**Kick-off: double-sided vertical cable manager**

Network installers need a cable duct beside 19-inch open racks, with patch cords at the front and fixed cabling at the rear. We plan 6,000 a year.

**Fit**
- It serves a 2134 mm rack of 45 units, 44.45 mm each, and stands no taller than the rack.
- At most 170 mm wide and 640 mm deep, doors included. At most 16 kg.
- It bolts with M8 to the side of one rack post, or stands between two racks. Posts are 76 mm deep or more, and their hole patterns differ by make.

**Cables**
- Each rack unit needs an opening on both sides, front and rear, for 24 cables of 7.5 mm. Cables of 6 mm and up must not fall out.
- Each channel holds 200 such cables at half fill, weighing 18 kg, for years without lasting set, even when only one side is bolted.
- Cables must be able to cross between front and rear, and be tied down.

**Doors**
- One full-height door at the front and one at the rear. Each opens from either edge to at least 110 degrees, and lifts away without tools.
- One hand at mid-height opens it with 15 to 40 N.
- An open door stays on when pulled sideways with 80 N.
- It shuts with a push alone, from either side, with the duct fully loaded.

**Surroundings**
- Indoor equipment rooms, 10 to 40 °C.
- Non-metallic parts to UL 94 V-0.
- The duct should not need its own earth bond.

**Our means**
We are a medium-sized rack accessory maker with sheet-metal work, welding, powder coating, machining and an assembly hall. Outside suppliers offer die casting, extrusion in metal and plastic, moulding, springs, turned parts and standard fasteners.

## Design

**What the cables ask for**

A 7.5 mm cable covers 44 mm². Two hundred at half fill need 200 × 44 / 0.5 = 17,600 mm² in each channel. An opening for 24 needs about 1,800 mm² at 60% fill. I design for 200 N of cable a channel, a little above the 18 kg asked, and 20 N on one finger.

The hard case is a duct bolted on one side only. The cables on the free row then hang from whatever joins the two rows. A 76 mm post makes this worse, because it may reach only one channel's bolts.

**Two channels, back to back**

I make two equal channels, each with two rows of fingers and a door. The whole is 152 wide, 572 deep and 2134 high. The spines are 16 thick, which leaves 120 mm between them, and the fingers reach about 160 mm beyond the 88 mm deep spines.

Folded steel is the obvious alternative. Four spines from 120 mm strip and two doors from 208 mm strip, all 1 mm thick, weigh about 15 kg. Some 180 plastic fingers at 16 g add 2.9 kg, so it passes 16 kg before anything joins the rows. It also needs an earth bond. I choose plastic throughout, with steel only in the fasteners.

**Forty-five fingers in a row**

An extruded spine with separate fingers would mean 180 finger joints in every duct. Fingers moulded with the spine avoid them, but a whole row is a 2 m moulding, beyond the presses moulders commonly run. I split the row into 19 + 7 + 19 fingers, with an arm at each end to carry the door.

Each piece ends half a pitch from its last finger, so butting the pieces keeps the 44.45 mm pitch. The short piece and the arms have tongues that latch into sockets in the long pieces. The M8 rack bolt passes through both spine and tongue, in slots 18 × 9 that allow some height adjustment.

A finger is a channel 14 high and 14.5 thick at its root, tapering to 11 × 6. With 20 N at mid-length, 78 mm from the root, the stress is about 20 × 78 / 340 = 5 MPa. The T-shaped tips are 40 mm long, leaving 4.45 mm between them. A cable is pressed through and stays in. Between the last tip and the arm 25 mm would stay open, so each arm has a 20 mm lip in line with the tips, which leaves 25 − 20 = 5 mm.

**Carrying the free row**

Three cross members a channel join the rows. Each is an open ladder with four ears screwed to the spines, which keep the rows square. Gaps of some 560 mm between cross members let cables change sides. Four windows in each take hook-and-loop straps. Facing cross members are bolted together with two M6 bolts, which clamps the channels back to back.

The posts between the strap windows bend under the free row's load. I estimate 9 MPa at 200 N a channel, and 13 MPa if the rack post takes one channel's bolts only. I allow 14 MPa for lasting load, so this needs a long test.

**A door with a hinge on both edges**

A fixed hinge on one edge can't meet the brief. Sliding pins worked by full-height rods could, but add rods, springs and a handle at each edge. Instead, a clip at each door corner snaps onto an upright pin on an arm. Pull one edge and its two clips let go, while the other two become the hinge. Pull both and the door comes off.

A plain snap clip that lets go at 10 N would also let go when someone leans on the open door. So I separate the two jobs:
- A stiff fork carries the load. Its throat is about 5.6 mm at its widest, and the pin is 9 mm across but 5 mm over two flats. At 30 degrees open, the throat seen along the flats is 5.6 × cos 30° = 4.9 mm, so the pin can't leave. Near 180 degrees the flats line up again, but the arm is 3 mm behind the door and blocks the way out.
- Two springy jaws behind the fork hold the shut door, at an estimated 9 N a clip, or 18 N while their nylon is dry. They are unstrained when shut, so they don't creep.

Acetal would suit the clips best, but it isn't V-0, so they are an unfilled V-0 nylon 66. Acetal jaws 1.9 mm thick would give 10 N a clip. Nylon has a stiffness of some 3,300 MPa dry and 1,600 MPa damp, against acetal's 2,800 MPa, so at that thickness two damp clips would let go at 2 × 10 × 1,600 / 2,800 = 11 N, under the 15 N asked. Jaws of 2.2 mm are (2.2 / 1.9)³ = 1.55 times as stiff. In the fork, 50 N on a pin bends each horn with about 170 N mm on a section of 8 × 4 mm. That is 8 MPa, where damp nylon yields near 50 MPa.

**One hand, two clips 2 m apart**

A pull at mid-height must reach both ends, so the door must not twist. A 2 mm open profile of this shape has a torsion constant near 257 × 2³ / 3 = 690 mm⁴. A belly behind the crown closes it to a tube of 2,900 mm², giving 4 × 2,900² × 2 / 214 = 314,000 mm⁴, over 400 times as much. The belly costs some cable depth.

The door's outer edges reach 5.5 mm further back than its grooves. Level with the grooves, they would leave 9.5 mm open in front of the tips and 11 mm in front of the arms, enough for a 6 mm cable. This way 9.5 − 5.5 = 4 mm and 11 − 5.5 = 5.5 mm stay open, and the edges swing past the tips with about 2 mm to spare. They are cut back for 6 mm at the door's ends, where the clips' forks stand, so that the clips' bevels meet the lugs first.

The door is rigid PVC, about 760 mm² in section and 2114 long, so 2.25 kg. Aluminium would be stiffer but brings back the earth bond.

**Shutting a door that sags**

With one edge free, the door hangs from a plastic frame and its free edge drops. I estimate 5 to 8 mm, the most with a full duct on one column of rack bolts. A ramp on each lug rises 4 mm and a bevel on each clip 4.5 mm; together they lift the edge about 8 mm as it closes. The door has 6 mm of end play for the saw cut, shrinkage and heat.

A strut behind the door joins each pair of arms, so a side pull on one pin is shared by both rows.

**Processes at 6,000 ducts a year**

Sides, arms, cross members and struts are injection moulded in black PC-ABS V-0, at 24,000 to 48,000 of each piece. Walls are mostly 3 to 3.5 mm with thinner ribs, and both are drafted. Hooks and lips have a window under them, so the sides need no slides. Cross members and struts need slides for their screw holes.

The door is extruded, sawn, then notched at its corners and drilled in a jig. The clips are moulded in unfilled V-0 nylon 66.

Bought parts are 40 thread-forming screws 5 × 14, six M6 × 25 flange bolts with nylon-insert nuts, and eight M4 × 12 screws with nylon-insert nuts.

**Order of assembly**

1. Push the long sides onto the short one and add the arms. Make four rows.
2. Snap three cross members into a row, set two struts, and screw them. Add the second row and screw it.
3. Bolt the two channels back to back.
4. Plug the clips into the doors and screw them.
5. On site, bolt the duct to the post, route the cables and press the doors on.

The strut screws go in through the arms' webs from the outer faces.

**Check against the brief**

- Size: width and depth met, 152 of 170 mm and 572 of 640 mm. Height not met when warm: 2134 mm equals the rack's, but the plastic grows 2134 × 20 × 0.00007 = 3 mm from 20 to 40 °C, so the arms must be shortened, and the doors with them to keep their end play.
- Mass: met, 14.8 of 16 kg.
- M8 fixing to differing posts: to be tested on each make's hole pattern. Each rack face has eight slots, with 10 mm of height adjustment and 1 mm in depth; a 76 mm post reaches only four, in one column. Posts that miss them need an adapter, not in the model yet.
- Openings: met, 44.45 mm pitch and about 4,900 mm² each, where 1,800 are needed.
- Holding 6 mm cables: met with unloaded fingers at the 4.45 mm gaps between tips and the 5 mm gaps between the last tips and the arms' lips; to be tested behind the shut door's edge, where 4 mm stays open at the tips and 5.5 mm at the arms. That leaves a bowed door 6 − 4 = 2 mm at the tips, and 6 − 5.5 = 0.5 mm at the arms, where the clips hold it. The edges' swing past the tips has to be tried too. A loaded finger may sag only 6 − 4.45 = 1.55 mm from an empty one above, or 6 − 5 = 1 mm from the top arm; its sag with creep has to be worked out, and tips or lips lengthened if it is more.
- 200 cables a channel: met, about 23,000 mm² at the cross members against 17,600.
- 18 kg without lasting set: to be tested. The margin is thin on a 76 mm post; if the posts between the strap windows set, they must be widened.
- Crossing and tying: met, by the 560 mm gaps and four strap windows a cross member.
- Opening from either edge to 110 degrees, and removal without tools: met. The door folds back past 180 degrees.
- Opening force: to be tested; 2 × 9 = 18 N expected with damp nylon jaws and 2 × 18 = 36 N with dry ones. The 4 mm behind the door's edge is too little for fingertips, so a hand pinches the edge between its groove and its outer side; that grip has to be tried too.
- 80 N on an open door: to be tested. The pins lock, but the arms may sway 20 to 40 mm at 50 N a pin. The forks must be pulled damp, when nylon is weakest. A pull at one end of the door puts nearly all 80 N on one pin; its tilt has to be worked out, and the arms stiffened if the fork can slip off.
- Shutting by a push: to be tested. The 8 mm lift barely covers the worst sag; if the door catches, the ramps or bevels must be made higher.
- V-0: not shown yet; the PC-ABS, the clips' nylon 66 and the PVC need the suppliers' certificates for their thinnest walls.
- 10 to 40 °C: to be tested. Over 30 K the PVC door grows some 2114 × 30 × 0.00007 = 4.4 mm, within its 6 mm of end play. Damp nylon softens further toward 40 °C, so the opening force has to be measured there as well; outside 15 to 40 N the jaws must change.
- No earth bond: met, as only fasteners are metal.
- 6,000 a year: met by moulding and extrusion. A 2,000-hour shift leaves 2,000 × 60 / 48,000 = 2.5 minutes for each long side, enough for 3.5 mm walls.

design.py (build123d, millimetres) builds the pieces and their assembly, and ends with product, the parts list, where each made piece names the folder of its shop programs. Its other words: bodies: what moves as one, the first standing still; joins: how the copies of a body hold; joints: a tree, each at 0 in the pose drawn; holds_by: the pair that keeps a setting, or hand, or load; stops: copies that meet at the end of a range; followers: pushed along until they touch; order: each copy with the way it comes from, and how far; show: about six seconds of the product at work; stands: false if it is held, hung or bolted down; mounted: what a wall, door or bench holds; limbs: a latch, tab or flap that bends as part of its piece; carries: the load of its use; yearly: how many are made in a year; spec: the ratings, loads, sizes and flows of such a product; tools: tool points with their payload.

FILE: design.py
from functools import cache
from math import atan2, cos, degrees, hypot, radians, sin, tan

from build123d import *


HEIGHT, WIDTH, DEPTH = 2134, 152, 572
U = 44.45  # rack unit of the 19-inch rack, EIA-310: one finger and one opening a unit
DRAFT, RIB_DRAFT = 1, 0.5
PLAY = 0.3  # between mouldings that slide together
FLOOR_R = 0.8  # round the floors of pockets
FORMING_D, FORMING_L, FORMING_HOLE = 5, 14, 5.5  # the frame's thread-forming screws, at 1.2 N m
PILOT_D, PILOT_L, PILOT_BOSS = 4, 13, 10

# Sides and arms: x along the row, y from the back of the channel, z inward from the rack face
LONG_UNITS, SHORT_UNITS = 19, 7
LONG, SHORT = LONG_UNITS * U, SHORT_UNITS * U
WALL, RIB = 3.5, 2
SPINE_D, SPINE_T, SPINE_R, SPINE_INNER_R = 88, 16, 2.5, 1.5
SEAM = 0.2  # the backs stand off the middle plane, clear of each other's gate marks
RIB_TOP, BRACE_T, BRACE_RUN = 14, 2.5, 38  # crossed inner ribs that meet the wall behind each finger
FINGER_ROOT, FINGER_END = (14, 15), (11, 6.5)  # height along the row, thickness
FINGER_WALL, FINGER_FLOOR, FINGER_R, FINGER_FLARE, FINGER_SET = 3, 3, 2.5, 4.5, 0.5
TIP_Y, TIP_L, TIP_D, TIP_CORE = 245, 40, 7, 2.4
FLUTE_FROM, FLUTE_TO, FLUTE_W, FLUTE_DEEP = (112, 4), (156, 64), 4, 0.4
TIE_SLOT_AT, TIE_SLOT = (120, 13), (36, 4)  # from one end of the long side
DIMPLE_AT, DIMPLE_D = (153, 22), 12  # from each end of the long side

# Socket at each end of the long side, measured from that end
LIP_AT, LIP_L, LIP_W = (21, 74), 28, 6.5
SOCKET_Y = (WALL, SPINE_D - 4)  # the front wall is thicker here, where it bridges the lips' windows
JOINT_Y = 40
RACK_SLOT_AT, RACK_SLOT = 39, (18, 9)  # M8 rack bolt on an ISO 7093 washer of 24, at 4 N m; a post 76 deep takes one channel's column of slots
CATCH_AT, CATCH = 58, (30, 22)
TONGUE_L, TONGUE_T, TROUGH_W, TROUGH_TOP = 100, 3, 37, 15.5
FLANGE_Z, TONGUE_FIT = 10, 0.05  # the tongue's flanges ride on the gussets, snug between the walls so that an arm doesn't droop
GUSSET_AT, GUSSET_T = (5, 37, 47.5, 58, 90), 3  # beside the lips' windows, they root the two end fingers
LATCH_L, LATCH_W, LATCH_SLIT, BARB, BARB_L = 24, 18, 2, 1.2, 8

# Seat of a cross member: two hooks hold it until it is screwed to two bosses
SEAT_AT = 136  # from the middle of the long side
HOOK_SPAN, HOOK_Y, HOOK_WINDOW = 157, 15, (7, 12)
HOOK_T, HOOK_BARB, HOOK_UNDER, HOOK_TOP = 1.5, 1.6, 14.5, 18

# End arm
ARM_BASE = (HEIGHT - 2 * LONG - SHORT) / 2
ARM_H, ARM_Y, ARM_RIM, ARM_RIB_Y, ARM_WEB, ARM_R = 44, 247, 3, 232, 3, 3
ARM_LIP, ARM_LIP_R = 20, 1  # carries the arm's front rim to within 5 of the last finger's tip, so that cables stay in
LUG_T, LUG_REACH, LUG_R = 5, 13, (6, 4)
RAMP_L, RAMP_H = 8, 4  # on the lug's nose: lifts a sagging door as it shuts
PIN_X, PIN_Y = 65, 268
PIN_D, PIN_FLATS, PIN_L = 9, 5, 34  # the flats pass a clip's throat only while the door is shut
PIN_Z = WIDTH / 2 - PIN_X

# Strut between two opposite arms, behind the door: x across the duct, y from the back of the channel
STRUT_Y, STRUT_H, STRUT_WAIST, STRUT_BLOCK = (187, 229), 12, 22, (15, 11)
STRUT_SCREWS = (STRUT_Y[0] + STRUT_BLOCK[1] / 2, STRUT_Y[1] - STRUT_BLOCK[1] / 2)
STRUT_AT = (ARM_RIM + (ARM_H - RIB) / 2) / 2  # from the end, in the middle of the arm's outer row of pockets

# Cross member: x across the duct, y down, z forward from its back
CROSS_W, CROSS_H, CROSS_D = WIDTH - 2 * WALL, 156, 20
NIB_T, NIB_SPAN = 3, HOOK_SPAN + HOOK_WINDOW[0] - 2 * PLAY  # the hooks catch these nibs
CROSS_WEB, CROSS_RIM, RAIL_H, BAND_H, BAR_Y, BAR_T = 3, 3, 26, 30, 34, 2.5  # walls and pockets
EAR_X, EAR_T, EAR_L, EAR_RIB = WIDTH / 2 - SPINE_T, 3, SPINE_D - WALL - SPINE_INNER_R, 18  # the ears hold the rows square
STRAP_WINDOW, STRAP_PITCH, STRAP_COUNT = (16, 21), 27, 4  # a finger leads a 19 mm hook-and-loop strap round the posts between them
OPENING_R = CROSS_WEB / 2  # in the corners of the ladder's gaps and strap windows, which carry the cables' weight
BOLT_Y, BOLT_HOLE, BOSS_D = (CROSS_H - RAIL_H) / 2, 6.6, 14.5  # M6 bolts join the channels back to back, at 2 N m
FENCE_Y = WALL + CROSS_D + PLAY
BRACE_RISE = SPINE_D - WALL - FENCE_Y
BRACE_Y = FENCE_Y + (RIB + BRACE_RISE) / 2  # where the inner ribs cross, and the ears' bosses stand

# Door: x across, y from the back of the channel, z along it
DOOR_L, DOOR_WALL, DOOR_BACK, DOOR_FRONT = 2114, 2, 258, DEPTH / 2  # with its clips it has 6 of end play between the lugs
EDGE_W, EDGE_R, EDGE_INNER_R, GROOVE_R, HEM_R = 22, 7, 4, 1.25, 0.6
STEP_Y, STEP = 269, 0.5  # the step along each side
EDGE_BACK = 252.5  # the outer edges reach behind the grooves, to 4 from the tips and 5.5 from the arms, so that cables stay in
CROWN_X, CROWN_Y, CROWN_R = 43, 279, 4
BELLY_X, BELLY_Y, BELLY_R = (41, 35), 233, 10  # closes the crown to a tube, so that a hand in the middle works the clips at both ends
SCREW_X, SCREW_Z, SCREW_HOLE = 48.5, 35, 4.5  # in the groove's floor, where a driver reaches it

# Hinge clip: origin on the pin, x toward the door's middle, y to the front, z into the door
CLIP_PROUD, CLIP_L, CLIP_BAR = 2, 64, 4
CLIP_BORE, CLIP_BACK = PIN_D + PLAY, -10
FORK_H, FORK_THROAT, FORK_FLARE, FORK_FLOOR = 8, (PIN_FLATS / 2 + 0.25, -5), 7.2, 3
FORK_BACK, FORK_BEVEL = -16, (9, 4.5)  # the bevelled horns reach the lug's ramp ahead of the door's edge, and lift a sagging door
BEVEL_SKEW = 10  # the door is this far open as it meets the ramp; the inner horn then passes over the lug
JAW_Z, JAW_H, JAW_T, JAW_R, JAW_MOUTH = 10, 8, 2.2, 0.6, PIN_FLATS - 1.5
JAW_IN, JAW_OUT = 25, 45  # slopes of a jaw's lead-in and of its catch: about 9 N a clip in damp nylon and 18 N in dry, on and off
CHEEK_Z, CHEEK_T, CHEEK_BACK = 20, 2, -4
TAB_T, TAB_R, TAB_REACH, TAB_SEAT = 3, 1.5, 22, (12, 21.5)
CLIP_HALF = EDGE_W / 2 - DOOR_WALL - PLAY
CLIP_FRONT = DOOR_FRONT - DOOR_WALL - PLAY - PIN_Y
JAW_ROOT, TAB_Y = CLIP_FRONT - CLIP_BAR, DOOR_BACK - PIN_Y

MIDDLE = HEIGHT / 2
LONG_AT = (LONG + SHORT) / 2
DOOR_Z = LUG_T + CLIP_PROUD
CROSS_LEVELS = (MIDDLE - LONG_AT - SEAT_AT, MIDDLE, MIDDLE + LONG_AT + SEAT_AT)
SLOPE = tan(radians(DRAFT))
UP, DOWN = (Align.CENTER, Align.CENTER, Align.MIN), (Align.CENTER, Align.CENTER, Align.MAX)
BUTT = -SLOPE * (PIN_Z - WALL)  # a tongue's shoulder lies flat on the drafted end of a long side


def span(middle, size):
    return middle - size / 2, middle + size / 2


def drafted(plan, z0, z1, angle=DRAFT):
    """A plan raised or sunk from z0 to z1, narrowing as it goes."""
    base = Plane((0, 0, z0), z_dir=(0, 0, z1 - z0))
    with BuildPart() as prism:
        extrude(Pos(Z=z0) * plan, amount=abs(z1 - z0), dir=base.z_dir)
        draft([face for face in prism.faces() if abs(face.normal_at().Z) < 0.5], base, angle)
    return prism.part


def pad(xs, ys, z0, z1, radius=0, angle=DRAFT):
    """A drafted block or window."""
    with BuildSketch() as plan:
        with Locations((sum(xs) / 2, sum(ys) / 2)):
            Rectangle(abs(xs[1] - xs[0]), abs(ys[1] - ys[0]))
        if radius:
            fillet(plan.vertices(), radius)
    return drafted(plan.sketch, z0, z1, angle)


def pocket(xs, ys, z0, z1, radius):
    """A drafted pocket from z0 to its floor at z1, round in all its corners."""
    with BuildPart() as hollow:
        add(pad(xs, ys, z0, z1, radius))
        fillet(hollow.edges().group_by(Axis.Z)[-1 if z1 > z0 else 0], FLOOR_R)
    return hollow.part


def slot(at, size, z0, z1):
    """A drafted slot with round ends."""
    with BuildSketch() as plan:
        with Locations(at):
            SlotOverall(*size)
    return drafted(plan.sketch, z0, z1)


def pilot():
    """The cored hole for a frame screw, down from z = 0."""
    lean = tan(radians(RIB_DRAFT)) * PILOT_L / 2
    return Cone(PILOT_D / 2 - lean, PILOT_D / 2 + lean, PILOT_L, align=DOWN, mode=Mode.PRIVATE)


def rod(length, diameter):
    """A rod along x with ball ends."""
    with BuildPart() as bar:
        with BuildSketch():
            SlotOverall(length, diameter)
            split(bisect_by=Plane.XZ)
        revolve(axis=Axis.X)
    return bar.part


@cache
def finger():
    """A tapered channel, open toward the rack and rounded toward the cables, with a T-shaped tip."""
    root, end, heel = FINGER_ROOT[0] / 2, FINGER_END[0] / 2, SPINE_D - 0.5
    top = Plane((0, SPINE_D, FINGER_ROOT[1]), x_dir=(1, 0, 0), z_dir=(0, FINGER_ROOT[1] - FINGER_END[1], TIP_Y - SPINE_D))
    with BuildSketch() as plan:
        half = [(root + FINGER_FLARE + 2, SPINE_D - 10), (root + FINGER_FLARE + 2, heel), (root, heel), (end, TIP_Y)]
        Polygon(*half, *[(-x, y) for x, y in reversed(half)], align=None)
        fillet([v for v in plan.vertices() if abs(abs(v.X) - root) < 0.01], FINGER_FLARE)
    with BuildSketch() as groove:
        half = [(root - FINGER_WALL, SPINE_D + 0.5), (end - FINGER_WALL, TIP_Y - TIP_D / 2 - 1)]
        Polygon(*half, *[(-x, y) for x, y in reversed(half)], align=None)
    with BuildPart() as channel:
        add(drafted(groove.sketch, FINGER_SET, SPINE_T))
        split(bisect_by=top.offset(-FINGER_FLOOR), keep=Keep.BOTTOM)
    with BuildPart() as part:
        add([drafted(plan.sketch, WALL, SPINE_T + 1), drafted(plan.sketch, WALL, FINGER_SET)])
        split(bisect_by=top, keep=Keep.BOTTOM)
        for face, radius in ((-1, FINGER_R), (0, 1)):
            edges = part.faces().sort_by(Axis.Z)[face].edges()
            fillet([e for e in edges if heel - 1 < e.center().Y < TIP_Y - 1], radius)
        split(bisect_by=Plane.XZ.offset(SPINE_R - SPINE_D), keep=Keep.BOTTOM)
        add(channel.part, mode=Mode.SUBTRACT)
        add(Pos(0, TIP_Y, WALL) * rod(TIP_L, TIP_D))
        add(slot((0, TIP_Y), (TIP_L - TIP_D, TIP_CORE), WALL + TIP_D / 2 + 0.5, FINGER_WALL), mode=Mode.SUBTRACT)  # cored from the inside
    return part.part


def hook_window(seat):
    """The pair of windows through which the mould forms the undersides of two hooks."""
    return [pad(span(seat + way * HOOK_SPAN / 2, HOOK_WINDOW[0]), span(HOOK_Y, HOOK_WINDOW[1]), 0, HOOK_UNDER) for way in (1, -1)]


def lip_spans():
    return [span(end * (LONG / 2 - at), LIP_L) for end in (1, -1) for at in LIP_AT]


def lip_windows():
    """The windows through which the mould forms the undersides of the sockets' lips."""
    return [pad(xs, ys, 0, FLANGE_Z + TONGUE_T + PLAY) for xs in lip_spans() for ys in ((SOCKET_Y[0], SOCKET_Y[0] + LIP_W), (SOCKET_Y[1] - LIP_W, SOCKET_Y[1]))]


def side(units, seats, room, ribbed):
    """Spine and fingers, hollow over the length room, ribbed over the length ribbed, with hooks and bosses for a cross member at each seat."""
    xs, far, hole = span(0, units * U), (HOOK_SPAN + HOOK_WINDOW[0]) / 2, pilot()
    with BuildPart() as hook:
        add(pad((far - HOOK_BARB, far + HOOK_T), span(HOOK_Y, HOOK_WINDOW[1]), 0, HOOK_TOP))
        split(bisect_by=Plane((far, 0, HOOK_TOP), z_dir=(-HOOK_TOP + HOOK_UNDER + 1, 0, HOOK_BARB - 0.4)), keep=Keep.BOTTOM)
    with BuildPart() as brace:
        add([Rot(Z=way * degrees(atan2(BRACE_RISE, BRACE_RUN))) * pad(span(0, hypot(BRACE_RUN, BRACE_RISE)), span(0, BRACE_T), WALL, RIB_TOP) for way in (1, -1)])
    with BuildPart() as part:
        add([pad(xs, (SEAM, SPINE_D), WALL, z) for z in (0, SPINE_T)])
        for face, radius in ((0, SPINE_R), (-1, SPINE_INNER_R)):
            fillet(part.edges().group_by(Axis.Z)[face].sort_by(Axis.Y)[-1], radius)
        add(pad(span(0, room), (WALL - SLOPE * (SPINE_T - WALL), SPINE_D - WALL + SLOPE * (SPINE_T - WALL)), SPINE_T, WALL), mode=Mode.SUBTRACT)
        add(pad(span(0, ribbed), (FENCE_Y, FENCE_Y + RIB), WALL, RIB_TOP))
        with Locations((0, BRACE_Y)), GridLocations(U, 0, int(ribbed / U), 1):
            add(brace.part)
        for seat in seats:
            add([Pos(X=seat) * h for h in (hook.part, mirror(hook.part, Plane.YZ, mode=Mode.PRIVATE))])
            add(hook_window(seat), mode=Mode.SUBTRACT)
            with Locations((seat, BRACE_Y, SPINE_T)), GridLocations(2 * BOLT_Y, 0, 2, 1):
                Cone(PILOT_BOSS / 2 + SLOPE * (SPINE_T - WALL), PILOT_BOSS / 2, SPINE_T - WALL, align=DOWN)
                add(hole, mode=Mode.SUBTRACT)
        with GridLocations(U, 0, units, 1):
            add(finger())
    return part.part


@cache
def tongue():
    """A trough between two raised flanges. It reaches from x = 0 into the socket of a long side; its latch drops into the window there."""
    edge, free, floor = SLOPE * PIN_Z + TONGUE_FIT, -CATCH_AT - PLAY, WALL + TONGUE_T
    ys = span(JOINT_Y, LATCH_W)
    with BuildSketch() as flanges:
        with Locations((1, sum(SOCKET_Y) / 2)):
            Rectangle(TONGUE_L + 1, SOCKET_Y[1] - SOCKET_Y[0] - 2 * edge, align=(Align.MAX, Align.CENTER))
        chamfer(flanges.vertices().group_by(Axis.X)[0], 3)
    with BuildPart() as part:
        add([drafted(flanges.sketch, PIN_Z, z) for z in (FLANGE_Z, FLANGE_Z + TONGUE_T)])
        add([pad((-TONGUE_L, 1), span(JOINT_Y, TROUGH_W), PIN_Z, z) for z in (WALL, TROUGH_TOP)])
        add([pad((BUTT, ARM_RIM - 0.5), (RIB, SPINE_D - WALL), PIN_Z, z) for z in (0, SPINE_T)])
        add(pad((TONGUE_T - TONGUE_L, 0.4), span(JOINT_Y, TROUGH_W - 2 * TONGUE_T), SPINE_T, floor), mode=Mode.SUBTRACT)
        add(slot((-RACK_SLOT_AT, JOINT_Y), RACK_SLOT, floor, WALL), mode=Mode.SUBTRACT)
        add(pad((free - LATCH_L, free + LATCH_SLIT), span(JOINT_Y, LATCH_W + 2 * LATCH_SLIT), floor, WALL), mode=Mode.SUBTRACT)
        add(pad((free - LATCH_L - 1, free), ys, WALL, floor))
        with BuildSketch(Plane.XZ.offset(-ys[1])):
            Polygon((free, WALL), (free - BARB_L, WALL), (free - 2, WALL - BARB), (free, WALL - BARB), align=None)
        extrude(amount=LATCH_W, dir=(0, -1, 0))
    return part.part


def socket_ribs():
    """Under the tongue's flanges, gussets tie each wall to a rail beside the trough; a taller rib closes the socket."""
    back, front = span(JOINT_Y, TROUGH_W + 2 * PLAY)
    closed = LONG / 2 - TONGUE_L - 1
    with BuildPart() as ribs:
        add([pad((closed - 1, LONG / 2 - 1), ys, WALL, FLANGE_Z) for ys in ((back - BRACE_T, back), (front, front + BRACE_T))])
        add([pad(span(LONG / 2 - at, GUSSET_T), ys, WALL, FLANGE_Z) for at in GUSSET_AT for ys in ((WALL - 1, back - 1), (front + 1, SPINE_D - WALL + 1))])
        add(pad((closed - 1, LONG / 2), (SOCKET_Y[1], SPINE_D - 2), WALL, SPINE_T))
        add(pad((closed - BRACE_T, closed), (back - BRACE_T - 1, SPINE_D - WALL + 1), WALL, RIB_TOP))
        mirror(about=Plane.YZ)
    return ribs.part


def make_long_side():
    """Nineteen fingers, and a socket at each end; one mould serves all four rows."""
    with BuildPart() as part:
        add(side(LONG_UNITS, (-SEAT_AT, SEAT_AT), LONG + 10, LONG - 2 * TONGUE_L - 6))
        add(socket_ribs())
        add([pad(xs, ys, 0, SPINE_T) for xs in lip_spans() for ys in ((SOCKET_Y[0] - 0.5, SOCKET_Y[0] + LIP_W), (SOCKET_Y[1] - LIP_W, SOCKET_Y[1] + 0.5))])
        add(lip_windows(), mode=Mode.SUBTRACT)
        for end in (1, -1):
            add(slot((end * (LONG / 2 - RACK_SLOT_AT), JOINT_Y), RACK_SLOT, 0, WALL), mode=Mode.SUBTRACT)
            add(pad(span(end * (LONG / 2 - CATCH_AT - CATCH[0] / 2), CATCH[0]), span(JOINT_Y, CATCH[1]), 0, WALL, 1), mode=Mode.SUBTRACT)
            with BuildSketch():
                SlotCenterPoint((end * (FLUTE_FROM[0] + FLUTE_TO[0]) / 2, (FLUTE_FROM[1] + FLUTE_TO[1]) / 2), (end * FLUTE_TO[0], FLUTE_TO[1]), FLUTE_W)
                with Locations((end * (LONG / 2 - DIMPLE_AT[0]), DIMPLE_AT[1])):
                    Circle(DIMPLE_D / 2)
            extrude(amount=FLUTE_DEEP, mode=Mode.SUBTRACT)
        add(slot((TIE_SLOT_AT[0] - LONG / 2, TIE_SLOT_AT[1]), TIE_SLOT, 0, WALL), mode=Mode.SUBTRACT)
    return part.part


def make_short_side():
    """Seven fingers, and a tongue at each end."""
    with BuildPart() as part:
        add(side(SHORT_UNITS, (0,), SHORT - 2 * WALL, SHORT - 2))
        joint = Pos(X=-SHORT / 2) * tongue()
        add([joint, mirror(joint, Plane.YZ, mode=Mode.PRIVATE)])
    return part.part


@cache
def make_left_arm():
    """A web ribbed on both faces, with a tongue at its base and the door's hinge pin under its lug."""
    inner, lug, nose = ARM_BASE - ARM_H, ARM_BASE - LUG_T, PIN_Y + LUG_REACH
    with BuildSketch() as plan:
        Polygon((BUTT, SEAM), (ARM_BASE, SEAM), (ARM_BASE, nose), (lug + RAMP_H, nose), (lug, nose - RAMP_L),
                (lug, ARM_Y), (inner - ARM_LIP, ARM_Y), (inner - ARM_LIP, ARM_Y - ARM_RIM), (inner, ARM_Y - ARM_RIM),
                (inner, SPINE_D), (BUTT, SPINE_D), align=None)
        fillet([v for v in plan.vertices() if abs(v.X - inner) < 0.01], ARM_R)
        fillet([v for v in plan.vertices() if abs(v.X - inner + ARM_LIP) < 0.01], ARM_LIP_R)
    middle = inner + ARM_H / 2
    rows = [(inner + RIB, middle - RIB / 2), (middle + RIB / 2, ARM_BASE - ARM_RIM)]
    columns = [(ARM_RIM, SPINE_D - RIB), (SPINE_D, ARM_RIB_Y - RIB), (ARM_RIB_Y, ARM_Y - ARM_RIM)]
    cells = [((ARM_RIM, inner), columns[0])] + [(xs, ys) for xs in rows for ys in columns]
    with BuildPart() as pin:
        with Locations((lug + 1, PIN_Y, PIN_Z)):
            add(rod(2 * PIN_L + 2, PIN_D))
            Box(2 * PIN_L, 2 * PIN_D, PIN_FLATS, align=(Align.MAX, Align.CENTER, Align.CENTER), mode=Mode.INTERSECT)
    with BuildPart() as part:
        add([drafted(plan.sketch, PIN_Z, z) for z in (0, SPINE_T)])
        for face, radius in zip((0, -1), LUG_R):
            fillet(part.edges().group_by(Axis.Z)[face].sort_by(Axis.Y)[-1], radius)
        add([pocket(xs, ys, *zs, 1.5) for xs, ys in cells for zs in ((0, PIN_Z - ARM_WEB), (SPINE_T, PIN_Z))], mode=Mode.SUBTRACT)
        with Locations([(ARM_BASE - STRUT_AT, y, PIN_Z) for y in STRUT_SCREWS]):
            Cylinder(FORMING_HOLE / 2, ARM_WEB, align=DOWN, mode=Mode.SUBTRACT)
        add(pin.part)
        add(tongue())
    return part.part


def make_right_arm():
    return mirror(make_left_arm(), Plane.YZ)


def strut_pilots():
    """The holes for two screws in the strut's end at +x."""
    return [Location((PIN_X, y, 0), (0, 90, 0)) * pilot() for y in STRUT_SCREWS]

def make_strut():
    """A waisted plate with a rim. Screwed between two arms, it makes them a portal that holds the pins at their pitch."""
    back, front = STRUT_Y
    with BuildSketch() as plan:
        with BuildLine():
            Polyline((STRUT_BLOCK[0] - PIN_X, back), (-PIN_X - 1, back), (-PIN_X - 1, front), (PIN_X + 1, front), (PIN_X + 1, back), (PIN_X - STRUT_BLOCK[0], back))
            ThreePointArc((STRUT_BLOCK[0] - PIN_X, back), (0, front - STRUT_WAIST), (PIN_X - STRUT_BLOCK[0], back))
        make_face()
    with BuildSketch() as hollow:
        add(plan.sketch)
        offset(amount=-ARM_RIM, kind=Kind.INTERSECTION)
        with Locations([(way * (PIN_X - STRUT_BLOCK[0] / 2), y) for way in (1, -1) for y in STRUT_SCREWS]):
            Rectangle(*STRUT_BLOCK, mode=Mode.SUBTRACT)
        fillet(hollow.vertices(), FLOOR_R)
    with BuildPart() as part:
        add([drafted(plan.sketch, 0, way * STRUT_H / 2) for way in (1, -1)])
        fillet([e for e in part.edges() if abs(e.center().Z) > STRUT_H / 2 - 0.01 and abs(e.center().X) < PIN_X], 1)
        add([drafted(hollow.sketch, way * STRUT_H / 2, way * ARM_WEB / 2) for way in (1, -1)], mode=Mode.SUBTRACT)
        split(bisect_by=Plane.YZ.offset(PIN_X), keep=Keep.BOTTOM)
        split(bisect_by=Plane.YZ)
        add(strut_pilots(), mode=Mode.SUBTRACT)
        mirror(about=Plane.YZ)
    return part.part


def ear_hole():
    return Location((EAR_X, 0, BRACE_Y - WALL), (0, 90, 0)) * Cylinder(FORMING_HOLE / 2, 2 * EAR_T, align=DOWN, mode=Mode.PRIVATE)

def ear():
    """A channel that carries a rail forward along the spine: it is screwed to a boss, and its toe bears on the spine's front wall."""
    root, knee, inside, lean = CROSS_D - 1.5, BRACE_Y - WALL, EAR_X - EAR_T, tan(radians(RIB_DRAFT))
    with BuildPart() as part:
        add(pad((inside - EAR_RIB, EAR_X + 2), span(0, RAIL_H - 2 * SLOPE * root), root, EAR_L, angle=RIB_DRAFT))
        add(pad((0, inside + lean * (EAR_L - knee)), span(0, RAIL_H - 2 * CROSS_RIM + 2 * lean * (EAR_L - CROSS_D)), EAR_L, root, angle=RIB_DRAFT), mode=Mode.SUBTRACT)
        split(bisect_by=Plane.YZ.offset(EAR_X), keep=Keep.BOTTOM)
        split(bisect_by=Plane((inside - EAR_T, 0, EAR_L), z_dir=(knee - EAR_L, 0, EAR_RIB - EAR_T)), keep=Keep.BOTTOM)
        add(ear_hole(), mode=Mode.SUBTRACT)
    return part.part


def make_cross_member():
    """A ladder between two feet, with an ear at each corner; its bosses meet those of the other channel's ladder."""
    clear = EAR_X - EAR_T
    with BuildSketch() as plan:
        Rectangle(CROSS_W, CROSS_H)
        with GridLocations(WIDTH - 2 * HOOK_UNDER + NIB_T, 0, 2, 1):
            Rectangle(NIB_T, NIB_SPAN)
    with BuildPart() as part:
        add(drafted(plan.sketch, 0, CROSS_D))
        fillet(part.edges().group_by(Axis.Z)[-1], 1)
        for way in (1, -1):
            gaps = ((BAND_H / 2, BAR_Y - BAR_T / 2), (BAR_Y + BAR_T / 2, CROSS_H / 2 - RAIL_H))
            add([pad((-clear, clear), (way * a, way * b), CROSS_D, 0, OPENING_R) for a, b in gaps], mode=Mode.SUBTRACT)
            add(pocket((-clear, clear), span(way * BOLT_Y, RAIL_H - 2 * CROSS_RIM), CROSS_D, CROSS_WEB, 1), mode=Mode.SUBTRACT)
            third = (CROSS_H - CROSS_RIM) / 3
            add([pocket((way * EAR_X, way * (CROSS_W / 2 - CROSS_RIM)), span(k * third, third - CROSS_RIM), CROSS_D, CROSS_WEB, 1) for k in (-1, 0, 1)], mode=Mode.SUBTRACT)
        add(pocket((-clear, clear), span(0, BAND_H - 2 * CROSS_RIM), CROSS_D, CROSS_WEB, 1), mode=Mode.SUBTRACT)
        strap = pad(span(0, STRAP_WINDOW[0]), span(0, STRAP_WINDOW[1]), CROSS_WEB, 0, OPENING_R)
        with GridLocations(STRAP_PITCH, 0, STRAP_COUNT, 1):
            add(strap, mode=Mode.SUBTRACT)
        with GridLocations(0, 2 * BOLT_Y, 1, 2), PolarLocations(0, 2):
            add(ear())
        with Locations((0, BOLT_Y, -WALL), (0, -BOLT_Y, -WALL)):
            Cone(BOSS_D / 2 - SLOPE * WALL, BOSS_D / 2, WALL, align=UP)
            Cone(BOLT_HOLE / 2, BOLT_HOLE / 2 + SLOPE * (WALL + CROSS_WEB), WALL + CROSS_WEB, align=UP, mode=Mode.SUBTRACT)
    return part.part


def door_section():
    """A crowned middle that a belly closes to a tube, and on each side a groove and an open edge rail."""
    outer, inner, floor, front = WIDTH / 2, WIDTH / 2 - EDGE_W, DOOR_BACK + DOOR_WALL, DOOR_FRONT - DOOR_WALL
    corners = [(CROWN_X, floor, CROWN_R), (inner, floor, GROOVE_R), (inner, DOOR_FRONT, EDGE_INNER_R), (outer, DOOR_FRONT, EDGE_R),
               (outer, STEP_Y, 0), (outer - STEP, STEP_Y - STEP, 0), (outer - STEP, EDGE_BACK, HEM_R), (outer - DOOR_WALL, EDGE_BACK, HEM_R),
               (outer - DOOR_WALL, front, EDGE_R - DOOR_WALL), (inner + DOOR_WALL, front, EDGE_INNER_R - DOOR_WALL),
               (inner + DOOR_WALL, DOOR_BACK, GROOVE_R + DOOR_WALL), (BELLY_X[0], DOOR_BACK, GROOVE_R), (BELLY_X[1], BELLY_Y, BELLY_R)]
    with BuildSketch() as room:
        with BuildLine():
            top, low = (BELLY_X[0] - DOOR_WALL + 0.5, floor + 0.7), (BELLY_X[1] - DOOR_WALL + 0.4, BELLY_Y + DOOR_WALL)
            ThreePointArc((-top[0], top[1]), (0, CROWN_Y - DOOR_WALL), top)
            Polyline(top, low, (-low[0], low[1]), (-top[0], top[1]))
        make_face()
        fillet(room.vertices().group_by(Axis.Y)[-1], DOOR_WALL)
        fillet(room.vertices().group_by(Axis.Y)[0], BELLY_R - DOOR_WALL)
    with BuildSketch() as section:
        with BuildLine():
            half = [(x, y) for x, y, _ in corners]
            Polyline(*half, *[(-x, y) for x, y in reversed(half)])
            ThreePointArc((-CROWN_X, floor), (0, CROWN_Y), (CROWN_X, floor))
        make_face()
        for x, y, radius in corners:
            if radius:
                fillet([v for v in section.vertices() if hypot(abs(v.X) - x, v.Y - y) < 0.01], radius)
        add(room.sketch, mode=Mode.SUBTRACT)
    return section.sketch


DOOR_HOLES = [(way * SCREW_X, z) for way in (1, -1) for z in (SCREW_Z, DOOR_L - SCREW_Z)]


def make_door():
    with BuildPart() as part:
        extrude(door_section(), amount=DOOR_L, dir=(0, 0, 1))
        with Locations([(way * WIDTH / 2, DOOR_BACK, z) for way in (1, -1) for z in (0, DOOR_L)]):  # cut back beside the forks, whose bevels meet the lugs first
            Box(3 * DOOR_WALL, 2 * (DOOR_BACK - EDGE_BACK), 2 * (FORK_H - CLIP_PROUD), align=(Align.CENTER, Align.MAX, Align.CENTER), mode=Mode.SUBTRACT)
        with BuildSketch(Plane.XZ.offset(-DOOR_BACK)):
            with Locations(DOOR_HOLES):
                Circle(SCREW_HOLE / 2)
        extrude(amount=2 * DOOR_WALL, both=True, mode=Mode.SUBTRACT)
    return part.part


def clip_cheeks():
    """Plan of the two cheeks that fill the door's rail, and of the tab that lies behind its groove."""
    a, b = CLIP_HALF - CHEEK_T, CLIP_HALF
    with BuildSketch() as plan:
        Polygon((-b, CHEEK_BACK), (-a, CHEEK_BACK), (-a, JAW_ROOT), (a, JAW_ROOT), (a, TAB_Y - TAB_T), (TAB_REACH, TAB_Y - TAB_T),
                (TAB_REACH, TAB_Y), (b, TAB_Y), (b, CLIP_FRONT), (-b, CLIP_FRONT), align=None)
        for corner, radius in (((-b, CLIP_FRONT), EDGE_R - DOOR_WALL), ((b, CLIP_FRONT), EDGE_INNER_R - DOOR_WALL), ((b, TAB_Y), TAB_R), ((a, TAB_Y - TAB_T), TAB_R + CHEEK_T)):
            fillet(plan.vertices().sort_by_distance(corner)[0], radius)
    return plan.sketch


def rearward(xs, zs, y0, y1):
    """A drafted block of the clip that narrows from y0 to y1."""
    return Rot(X=90) * pad(xs, zs, -y0, -y1)


def jaw_room():
    """The room between fork and cheeks in which the jaws bend."""
    lean = SLOPE * (JAW_ROOT - FORK_BACK)
    return rearward(span(0, EDGE_W), (FORK_H - lean, CHEEK_Z + lean), FORK_BACK, JAW_ROOT)


def jaw_block(top):
    return rearward(span(0, CLIP_BORE + 2 * JAW_T), (JAW_Z, top), JAW_ROOT, CLIP_BACK)


@cache
def make_left_clip():
    """A stiff keyhole fork is the bearing, and locks onto the flatted pin as the door opens; beyond it two springy jaws latch the shut door."""
    bore, mouth, catch = CLIP_BORE / 2, JAW_MOUTH / 2, radians(JAW_OUT)
    barb = (mouth, (mouth * cos(catch) - bore) / sin(catch))
    tip = (mouth + (barb[1] - CLIP_BACK) * tan(radians(JAW_IN)), CLIP_BACK)
    with BuildSketch() as fork:
        with Locations((0, FORK_BACK)):
            Rectangle(2 * CLIP_HALF, CLIP_FRONT - FORK_BACK, align=(Align.CENTER, Align.MIN))
        for way, radius in ((-1, EDGE_R), (1, EDGE_INNER_R)):
            fillet(fork.vertices().sort_by_distance((way * CLIP_HALF, CLIP_FRONT))[0], radius - DOOR_WALL)
    with BuildSketch() as seat:
        Circle(bore)
        half = [(FORK_THROAT[0], 0), FORK_THROAT, (FORK_FLARE, FORK_BACK)]
        Polygon(*[(-x, y) for x, y in half], *reversed(half), align=None)
    with BuildSketch() as hollow:
        with Locations((0, JAW_ROOT)):
            Rectangle(2 * (CLIP_HALF - CHEEK_T), JAW_ROOT - bore, align=(Align.CENTER, Align.MAX))
        fillet(hollow.vertices().group_by(Axis.Y)[-1], CHEEK_T)
        Circle(bore + CHEEK_T, mode=Mode.SUBTRACT)
    with BuildSketch() as gap:
        with BuildLine():
            Polyline((bore, -bore * tan(catch / 2)), barb, tip, (0, CLIP_BACK), (0, JAW_ROOT - PLAY), (bore, JAW_ROOT - PLAY), close=True)
        make_face()
        mirror(about=Plane.YZ)
        fillet(gap.vertices().group_by(Axis.Y)[-1], JAW_R)
    with BuildPart() as jaws:
        add(jaw_block(JAW_Z + JAW_H))
        add(drafted(gap.sketch, JAW_Z, CHEEK_Z, -RIB_DRAFT), mode=Mode.SUBTRACT)
    with BuildPart() as part:
        add([drafted(fork.sketch, CHEEK_Z, 0, RIB_DRAFT), drafted(clip_cheeks(), CHEEK_Z, CLIP_L, RIB_DRAFT)])
        add([jaw_room(), drafted(seat.sketch, FORK_H, 0, -RIB_DRAFT), drafted(hollow.sketch, 0, FORK_H - FORK_FLOOR)], mode=Mode.SUBTRACT)
        with Locations((0, FORK_THROAT[1])), GridLocations(CLIP_HALF + FORK_THROAT[0], 0, 2, 1):  # cores out the fork's horns
            Cone(1.1, 1, FORK_H - FORK_FLOOR, align=UP, mode=Mode.SUBTRACT)
        split(bisect_by=Plane((-CLIP_HALF, FORK_BACK + FORK_BEVEL[0], 0), z_dir=(-FORK_BEVEL[1] * tan(radians(BEVEL_SKEW)), FORK_BEVEL[1], FORK_BEVEL[0])))
        add(jaws.part)
        fillet([e for e in part.edges() if abs(e.center().Y - JAW_ROOT) < 0.01 and abs(abs(e.center().X) - bore - JAW_T) < 0.01], JAW_R)
        with Locations((TAB_SEAT[0], TAB_Y, CHEEK_Z)):  # square seat against the door
            Box(TAB_SEAT[1] - TAB_SEAT[0], 1, CLIP_L - CHEEK_Z, align=(Align.MIN, Align.MAX, Align.MIN))
        with Locations(Location((PIN_X - SCREW_X, TAB_Y, CLIP_PROUD + SCREW_Z), (90, 0, 0))):
            Cylinder(SCREW_HOLE / 2, 2 * TAB_T + 1, mode=Mode.SUBTRACT)
    return part.part


def make_right_clip():
    return mirror(make_left_clip(), Plane.YZ)


def hexagon(flats, height):
    with BuildPart() as part:
        with BuildSketch():
            RegularPolygon(flats / 2, 6, major_radius=False)
        extrude(amount=height)
        Cone(0.475 * flats + 1.732 * height, 0.475 * flats, height, align=UP, mode=Mode.INTERSECT)
    return part.part


def flanged(height):
    """The head of an M6 flange bolt or nut."""
    with BuildPart() as part:
        add(hexagon(10, height))
        with BuildSketch(Plane.XZ):
            Polygon((0, 0), (7.1, 0), (7.1, 1.1), (4.9, 2), (0, 2), align=None)
        revolve(axis=Axis.Z)
    return part.part


def make_flange_bolt():  # DIN 6921 M6 x 25
    with BuildPart() as part:
        add(flanged(6.6))
        Cylinder(3, 25, align=DOWN)
        chamfer(part.edges().sort_by(Axis.Z)[0], 0.7)
    return part.part


def make_flange_nut():  # DIN 6926 M6, with a nylon insert so that it stays when the plastic relaxes
    with BuildPart() as part:
        add(flanged(5.7))
        Cylinder(4.7, 9.1, align=UP)
        fillet(part.edges().sort_by(Axis.Z)[-1], 0.8)
        Cylinder(3, 9.1, align=UP, mode=Mode.SUBTRACT)
    return part.part


def make_frame_screw():  # pan head with a T25 socket
    with BuildPart() as part:
        Cylinder(4.5, 3.5, align=UP)
        fillet(part.edges().sort_by(Axis.Z)[-1], 1.7)
        Cylinder(FORMING_D / 2, FORMING_L, align=DOWN)
        chamfer(part.edges().sort_by(Axis.Z)[0], 0.7)
        with BuildSketch(Plane.XY.offset(3.5)):
            Circle(1.65)
            with PolarLocations(1.65, 6):
                Circle(0.6)
        extrude(amount=-2, mode=Mode.SUBTRACT)
    return part.part


def make_clip_screw():  # ISO 7045 M4 x 12
    with BuildPart() as part:
        Cylinder(4, 3.1, align=UP)
        fillet(part.edges().sort_by(Axis.Z)[-1], 1.7)
        Cylinder(2, 12, align=DOWN)
        with BuildSketch(Plane.XY.offset(3.1)):
            Rectangle(4.2, 1)
            Rectangle(1, 4.2)
        extrude(amount=-2, mode=Mode.SUBTRACT)
    return part.part


def make_clip_nut():  # ISO 10511 M4, with a nylon insert against the door's slamming
    with BuildPart() as part:
        add(hexagon(7, 3.2))
        Cylinder(3.3, 5, align=UP)
        fillet(part.edges().sort_by(Axis.Z)[-1], 0.5)
        Cylinder(2, 5, align=UP, mode=Mode.SUBTRACT)
    return part.part


# Places: each channel is laid out toward +y, and the front one is turned half round
CHANNELS = (Rot(Z=180), Rot(Z=0))
ROWS = [turn * Plane((way * WIDTH / 2, 0, MIDDLE), x_dir=(0, 0, way), z_dir=(-way, 0, 0)).location for turn in CHANNELS for way in (1, -1)]
CROSSES = [turn * Location((0, WALL, z), (-90, 0, 0)) for turn in CHANNELS for z in CROSS_LEVELS]
DOORS = [turn * Pos(Z=DOOR_Z) for turn in CHANNELS]
DOOR_ENDS = (Pos(Z=-CLIP_PROUD), Location((0, 0, DOOR_L + CLIP_PROUD), (0, 180, 0)))
CLIPS = {hand: [place * end * Pos(x, PIN_Y) for place in DOORS for end in DOOR_ENDS] for hand, x in (("Left", -PIN_X), ("Right", PIN_X))}
BOLTS = [z + way * BOLT_Y for z in CROSS_LEVELS for way in (-1, 1)]
STRUTS = [turn * Pos(Z=z) for turn in CHANNELS for z in (STRUT_AT, HEIGHT - STRUT_AT)]
ROW_SCREWS = [*[Pos(z - MIDDLE, BRACE_Y, SPINE_T + EAR_T) for z in BOLTS],  # six from inside, through the ears
              *[Location((way * (MIDDLE - STRUT_AT), y, PIN_Z - ARM_WEB), (180, 0, 0)) for way in (1, -1) for y in STRUT_SCREWS]]  # four from outside, into the struts
GRIP = WALL + CROSS_WEB
NUT_Y = DOOR_BACK - TAB_T + tan(radians(RIB_DRAFT)) * (CLIP_PROUD + SCREW_Z - CHEEK_Z - 3)

if __name__ == "__main__":
    long_side, short_side, left_arm, right_arm = make_long_side(), make_short_side(), make_left_arm(), make_right_arm()
    cross_member, door, left_clip, right_clip = make_cross_member(), make_door(), make_left_clip(), make_right_clip()
    flange_bolt, flange_nut, clip_screw, clip_nut = make_flange_bolt(), make_flange_nut(), make_clip_screw(), make_clip_nut()
    strut, frame_screw = make_strut(), make_frame_screw()
    assembly = Compound(children=[
        *[row * Pos(X=way * LONG_AT) * long_side for row in ROWS for way in (1, -1)],  # Long side
        *[row * short_side for row in ROWS],  # Short side
        *[row * Pos(X=MIDDLE - ARM_BASE) * left_arm for row in ROWS],  # Left arm
        *[row * Pos(X=ARM_BASE - MIDDLE) * right_arm for row in ROWS],  # Right arm
        *[place * cross_member for place in CROSSES],  # Cross member
        *[place * strut for place in STRUTS],  # Strut
        *[row * place * frame_screw for row in ROWS for place in ROW_SCREWS],  # Frame screw
        *[Location((0, -GRIP, z), (90, 0, 0)) * flange_bolt for z in BOLTS],  # Flange bolt
        *[Location((0, GRIP, z), (-90, 0, 0)) * flange_nut for z in BOLTS],  # Flange nut
        *[place * door for place in DOORS],  # Door
        *[place * left_clip for place in CLIPS["Left"]],  # Left clip
        *[place * right_clip for place in CLIPS["Right"]],  # Right clip
        *[place * Location((x, DOOR_BACK + DOOR_WALL, z), (-90, 0, 0)) * clip_screw for place in DOORS for x, z in DOOR_HOLES],  # Clip screw
        *[place * Location((x, NUT_Y, z), (90, 0, 0)) * clip_nut for place in DOORS for x, z in DOOR_HOLES],  # Clip nut
    ])

SWING = 246  # a door folds back until its crown lies on the ends of the arms, if no cables are in the way

HINGES = {"Right clip-1": "Right arm-1", "Left clip-2": "Left arm-1", "Left clip-3": "Left arm-4", "Right clip-4": "Right arm-4"}
LATCHES = {"Left clip-1": "Left arm-2", "Right clip-2": "Right arm-2", "Right clip-3": "Right arm-3", "Left clip-4": "Left arm-3"}
SWINGS = (("front door", -1, "Left clip-1", ["Door-1", "Right arm-1"]), ("rear door", 1, "Right clip-3", ["Door-2", "Left arm-4"]))


def jaw(clip, way):
    """One jaw of a clip, which the pin bends outward about its root."""
    hand, number, xs, y = clip.split()[0], int(clip[-1]), sorted((way, way * CLIP_HALF)), JAW_ROOT - PLAY - JAW_R
    root = Plane(CLIPS[hand][number - 1] * Pos(way * (CLIP_BORE + JAW_T) / 2, y, JAW_Z + JAW_H / 2))
    return {"name": f"{'inner' if (way > 0) == (hand == 'Left') else 'outer'} latch jaw {number}", "of": clip, "at": list(root.origin), "axis": list(root.z_dir * way),
            "box": [[xs[0], CLIP_BACK - 1, JAW_Z - 1], [xs[1], y, JAW_Z + JAW_H + 1]], "range": [0, 3.5]}


JAWS = [jaw(clip, way) for clip in LATCHES for way in (1, -1)]


def copies(piece, first, count):
    return [f"{piece}-{first + k}" for k in range(count)]


def row_joins(n):
    return [(f"Short side-{n}", f"Long side-{2 * n - 1}"), (f"Short side-{n}", f"Long side-{2 * n}"), (f"Left arm-{n}", f"Long side-{2 * n - 1}"), (f"Right arm-{n}", f"Long side-{2 * n}")]


def cross_joins(c):
    """Each cross member of channel c, with the two sides that it snaps into."""
    left, right = (f"Long side-{4 * c + 2}", f"Short side-{2 * c + 1}", f"Long side-{4 * c + 1}"), (f"Long side-{4 * c + 3}", f"Short side-{2 * c + 2}", f"Long side-{4 * c + 4}")
    return [(cross, side) for row in (left, right) for cross, side in zip(copies("Cross member", 3 * c + 1, 3), row)]


def row_steps(n):
    way, travel = (1 if n % 2 else -1), TONGUE_L + 10
    pieces = ((f"Long side-{2 * n - 1}", way), (f"Long side-{2 * n}", -way), (f"Left arm-{n}", way), (f"Right arm-{n}", -way))
    return {"group": f"row {n}", "steps": [{"put": [f"Short side-{n}"]}, *[{"put": [p], "from": [0, 0, z], "travel": travel} for p, z in pieces]]}


def screw_steps(first, inward):
    return [{"put": copies("Frame screw", first + skip, count), "from": [way, 0, 0], "travel": 25} for skip, count, way in ((0, 6, inward), (6, 4, -inward))]


def channel_steps(c, name):
    way, first = 1 - 2 * c, 2 * c * len(ROW_SCREWS) + 1
    second = first + len(ROW_SCREWS)
    return {"group": name, "steps": [row_steps(2 * c + 1), {"put": [f"@row {2 * c + 1}"]},
                                     {"put": copies("Cross member", 3 * c + 1, 3) + copies("Strut", 2 * c + 1, 2), "from": [way, 0, 0], "travel": 40},
                                     *screw_steps(first, way),
                                     row_steps(2 * c + 2), {"put": [f"@row {2 * c + 2}"], "from": [way, 0, 0], "travel": 40},
                                     *screw_steps(second, -way)]}


def door_copies(c):
    return [f"Door-{c + 1}", *copies("Left clip", 2 * c + 1, 2), *copies("Right clip", 2 * c + 1, 2), *copies("Clip screw", 4 * c + 1, 4), *copies("Clip nut", 4 * c + 1, 4)]


def door_steps(c, name):
    out = 2 * c - 1
    return {"group": name, "steps": [{"put": [f"Door-{c + 1}"]},
                                     *[{"put": [f"Left clip-{2 * c + k}", f"Right clip-{2 * c + k}"], "from": [0, 0, z], "travel": CLIP_L} for k, z in ((1, -1), (2, 1))],
                                     {"put": copies("Clip screw", 4 * c + 1, 4), "from": [0, out, 0], "travel": 40},
                                     {"put": copies("Clip nut", 4 * c + 1, 4), "from": [0, -out, 0], "travel": 15}]}


BLACK = "#2b2d31 plastic"
product = {
    "name": "Double-sided vertical cable manager",
    "yearly": 6000,

    "pieces": {
        "Long side": {"folder": "long_side", "material": "PC-ABS V0", "finish": BLACK},
        "Short side": {"folder": "short_side", "material": "PC-ABS V0", "finish": BLACK},
        "Left arm": {"folder": "left_arm", "material": "PC-ABS V0", "finish": BLACK},
        "Right arm": {"folder": "right_arm", "material": "PC-ABS V0", "finish": BLACK},
        "Cross member": {"folder": "cross_member", "material": "PC-ABS V0", "finish": BLACK},
        "Strut": {"folder": "strut", "material": "PC-ABS V0", "finish": BLACK},
        "Door": {"folder": "door", "material": "PVC", "finish": BLACK},
        "Left clip": {"folder": "left_clip", "material": "nylon (PA66) V0", "finish": BLACK},
        "Right clip": {"folder": "right_clip", "material": "nylon (PA66) V0", "finish": BLACK},
        "Frame screw": {"bought": "thread-forming screw for plastics 5 x 14, pan head, hexalobular socket T25, black zinc", "material": "steel", "finish": "blackened steel", "grams": 2.9,
                        "threads": [{"male": True, "d": FORMING_D, "pitch": -2.24, "from": [0, 0, 0], "to": [0, 0, -FORMING_L]}]},
        "Flange bolt": {"bought": "hex flange bolt M6 x 25, class 8.8, zinc plated, DIN 6921", "material": "steel, class 8.8", "finish": "zinc steel", "grams": 9.8,
                        "threads": [{"male": True, "d": 6, "pitch": 1, "from": [0, 0, -2], "to": [0, 0, -25]}]},
        "Flange nut": {"bought": "nylon-insert flange nut M6, class 8, zinc plated, DIN 6926", "material": "steel, class 8", "finish": "zinc steel", "grams": 4.2,
                       "threads": [{"male": False, "d": 6, "pitch": 1, "from": [0, 0, 0], "to": [0, 0, 9.1]}]},
        "Clip screw": {"bought": "ISO7045 M4x12"},
        "Clip nut": {"bought": "ISO10511 M4"},
    },
    "bodies": {"frame": ["Short side-1"], "front door": door_copies(0), "rear door": door_copies(1)},
    "joins": [[a, b, "snap"] for a, b in [*[pair for n in (1, 2, 3, 4) for pair in row_joins(n)], *cross_joins(0), *cross_joins(1), *HINGES.items()]],
    "joints": [{"name": door, "type": "hinge", "on": "frame", "moves": door, "at": [-PIN_X, way * PIN_Y, MIDDLE], "axis": [0, 0, way],
                "range": [0, SWING], "holds_by": [clip, LATCHES[clip]]} for door, way, clip, _ in SWINGS],
    "stops": [{"joint": door, "at": at, "between": pair} for door, _, clip, wide in SWINGS for at, pair in ((0, [clip, LATCHES[clip]]), (SWING, wide))],
    "limbs": JAWS,  # the hinge side's jaws bend alike when a door is fitted or opened the other way
    "followers": [{"joint": limb["name"], "between": [limb["name"], LATCHES[limb["of"]]], "toward": -1} for limb in JAWS],
    "order": [channel_steps(0, "front channel"), {"put": ["@front channel"]},
              channel_steps(1, "rear channel"), {"put": ["@rear channel"], "from": [0, 1, 0], "travel": 60},
              {"put": copies("Flange bolt", 1, 6), "from": [0, -1, 0], "travel": 50}, {"put": copies("Flange nut", 1, 6), "from": [0, 1, 0], "travel": 40},
              door_steps(0, "front door"), {"put": ["@front door"], "from": [0, -1, 0], "travel": 60},
              door_steps(1, "rear door"), {"put": ["@rear door"], "from": [0, 1, 0], "travel": 60}],
    "show": [{"move": {"front door": 150}, "seconds": 1.8}, {"move": {"rear door": 150}, "seconds": 1.5},
             {"move": {"front door": 0}, "seconds": 1.5}, {"move": {"rear door": 0}, "seconds": 1.2}],
    "carries": [{"on": copies("Cross member", first, 3), "newtons": 200} for first in (1, 4)],  # 20 kg of cable a channel, half full
    "stands": False,
    "mounted": copies("Long side", 3, 4),  # either side bolts to the rack's post, or both between two racks; the M8 bolts are left out

    "spec": {"mates": [], "size": [WIDTH, DEPTH, HEIGHT], "grams": 14850,
             "loads": [{"on": "Long side-4", "newtons": 20, "way": [0, 0, -1], "at": [WIDTH / 2 - WALL, -(SPINE_D + TIP_Y) / 2, MIDDLE + LONG_AT]},  # 24 cables on one finger
                       {"on": "Cross member-3", "newtons": 70, "way": [0, 0, -1]},
                       {"on": "Long side-4", "newtons": 50, "way": [1, 0, 0], "at": [WIDTH / 2 - WALL, -TIP_Y, MIDDLE + LONG_AT]},  # a hand spans two tips
                       {"on": "Long side-1", "newtons": 50, "way": [-1, 0, 0], "at": [WALL - WIDTH / 2, -TIP_Y, MIDDLE + LONG_AT + SEAT_AT]},  # the same on the row that isn't bolted
                       {"on": "Left arm-1", "newtons": 50, "way": [-1, 0, 0], "at": [-PIN_X, -PIN_Y, HEIGHT - LUG_T - FORK_H]},  # half a hand's pull on the open door
                       {"on": "Door-1", "newtons": 100, "way": [0, 1, 0], "at": [0, -CROWN_Y, MIDDLE]},  # a hand on the shut door
                       {"on": "Door-1", "newtons": 100, "way": [-1, 0, 0], "at": [WIDTH / 2, -PIN_Y, MIDDLE]}],
             # A door is held by detents and has no release to press: pulling its edges spreads the jaws. The rear door leaves the other way
             "swap": {"pull": [0, -1, 0], "grip": "Door-1", "tools": False}},
}
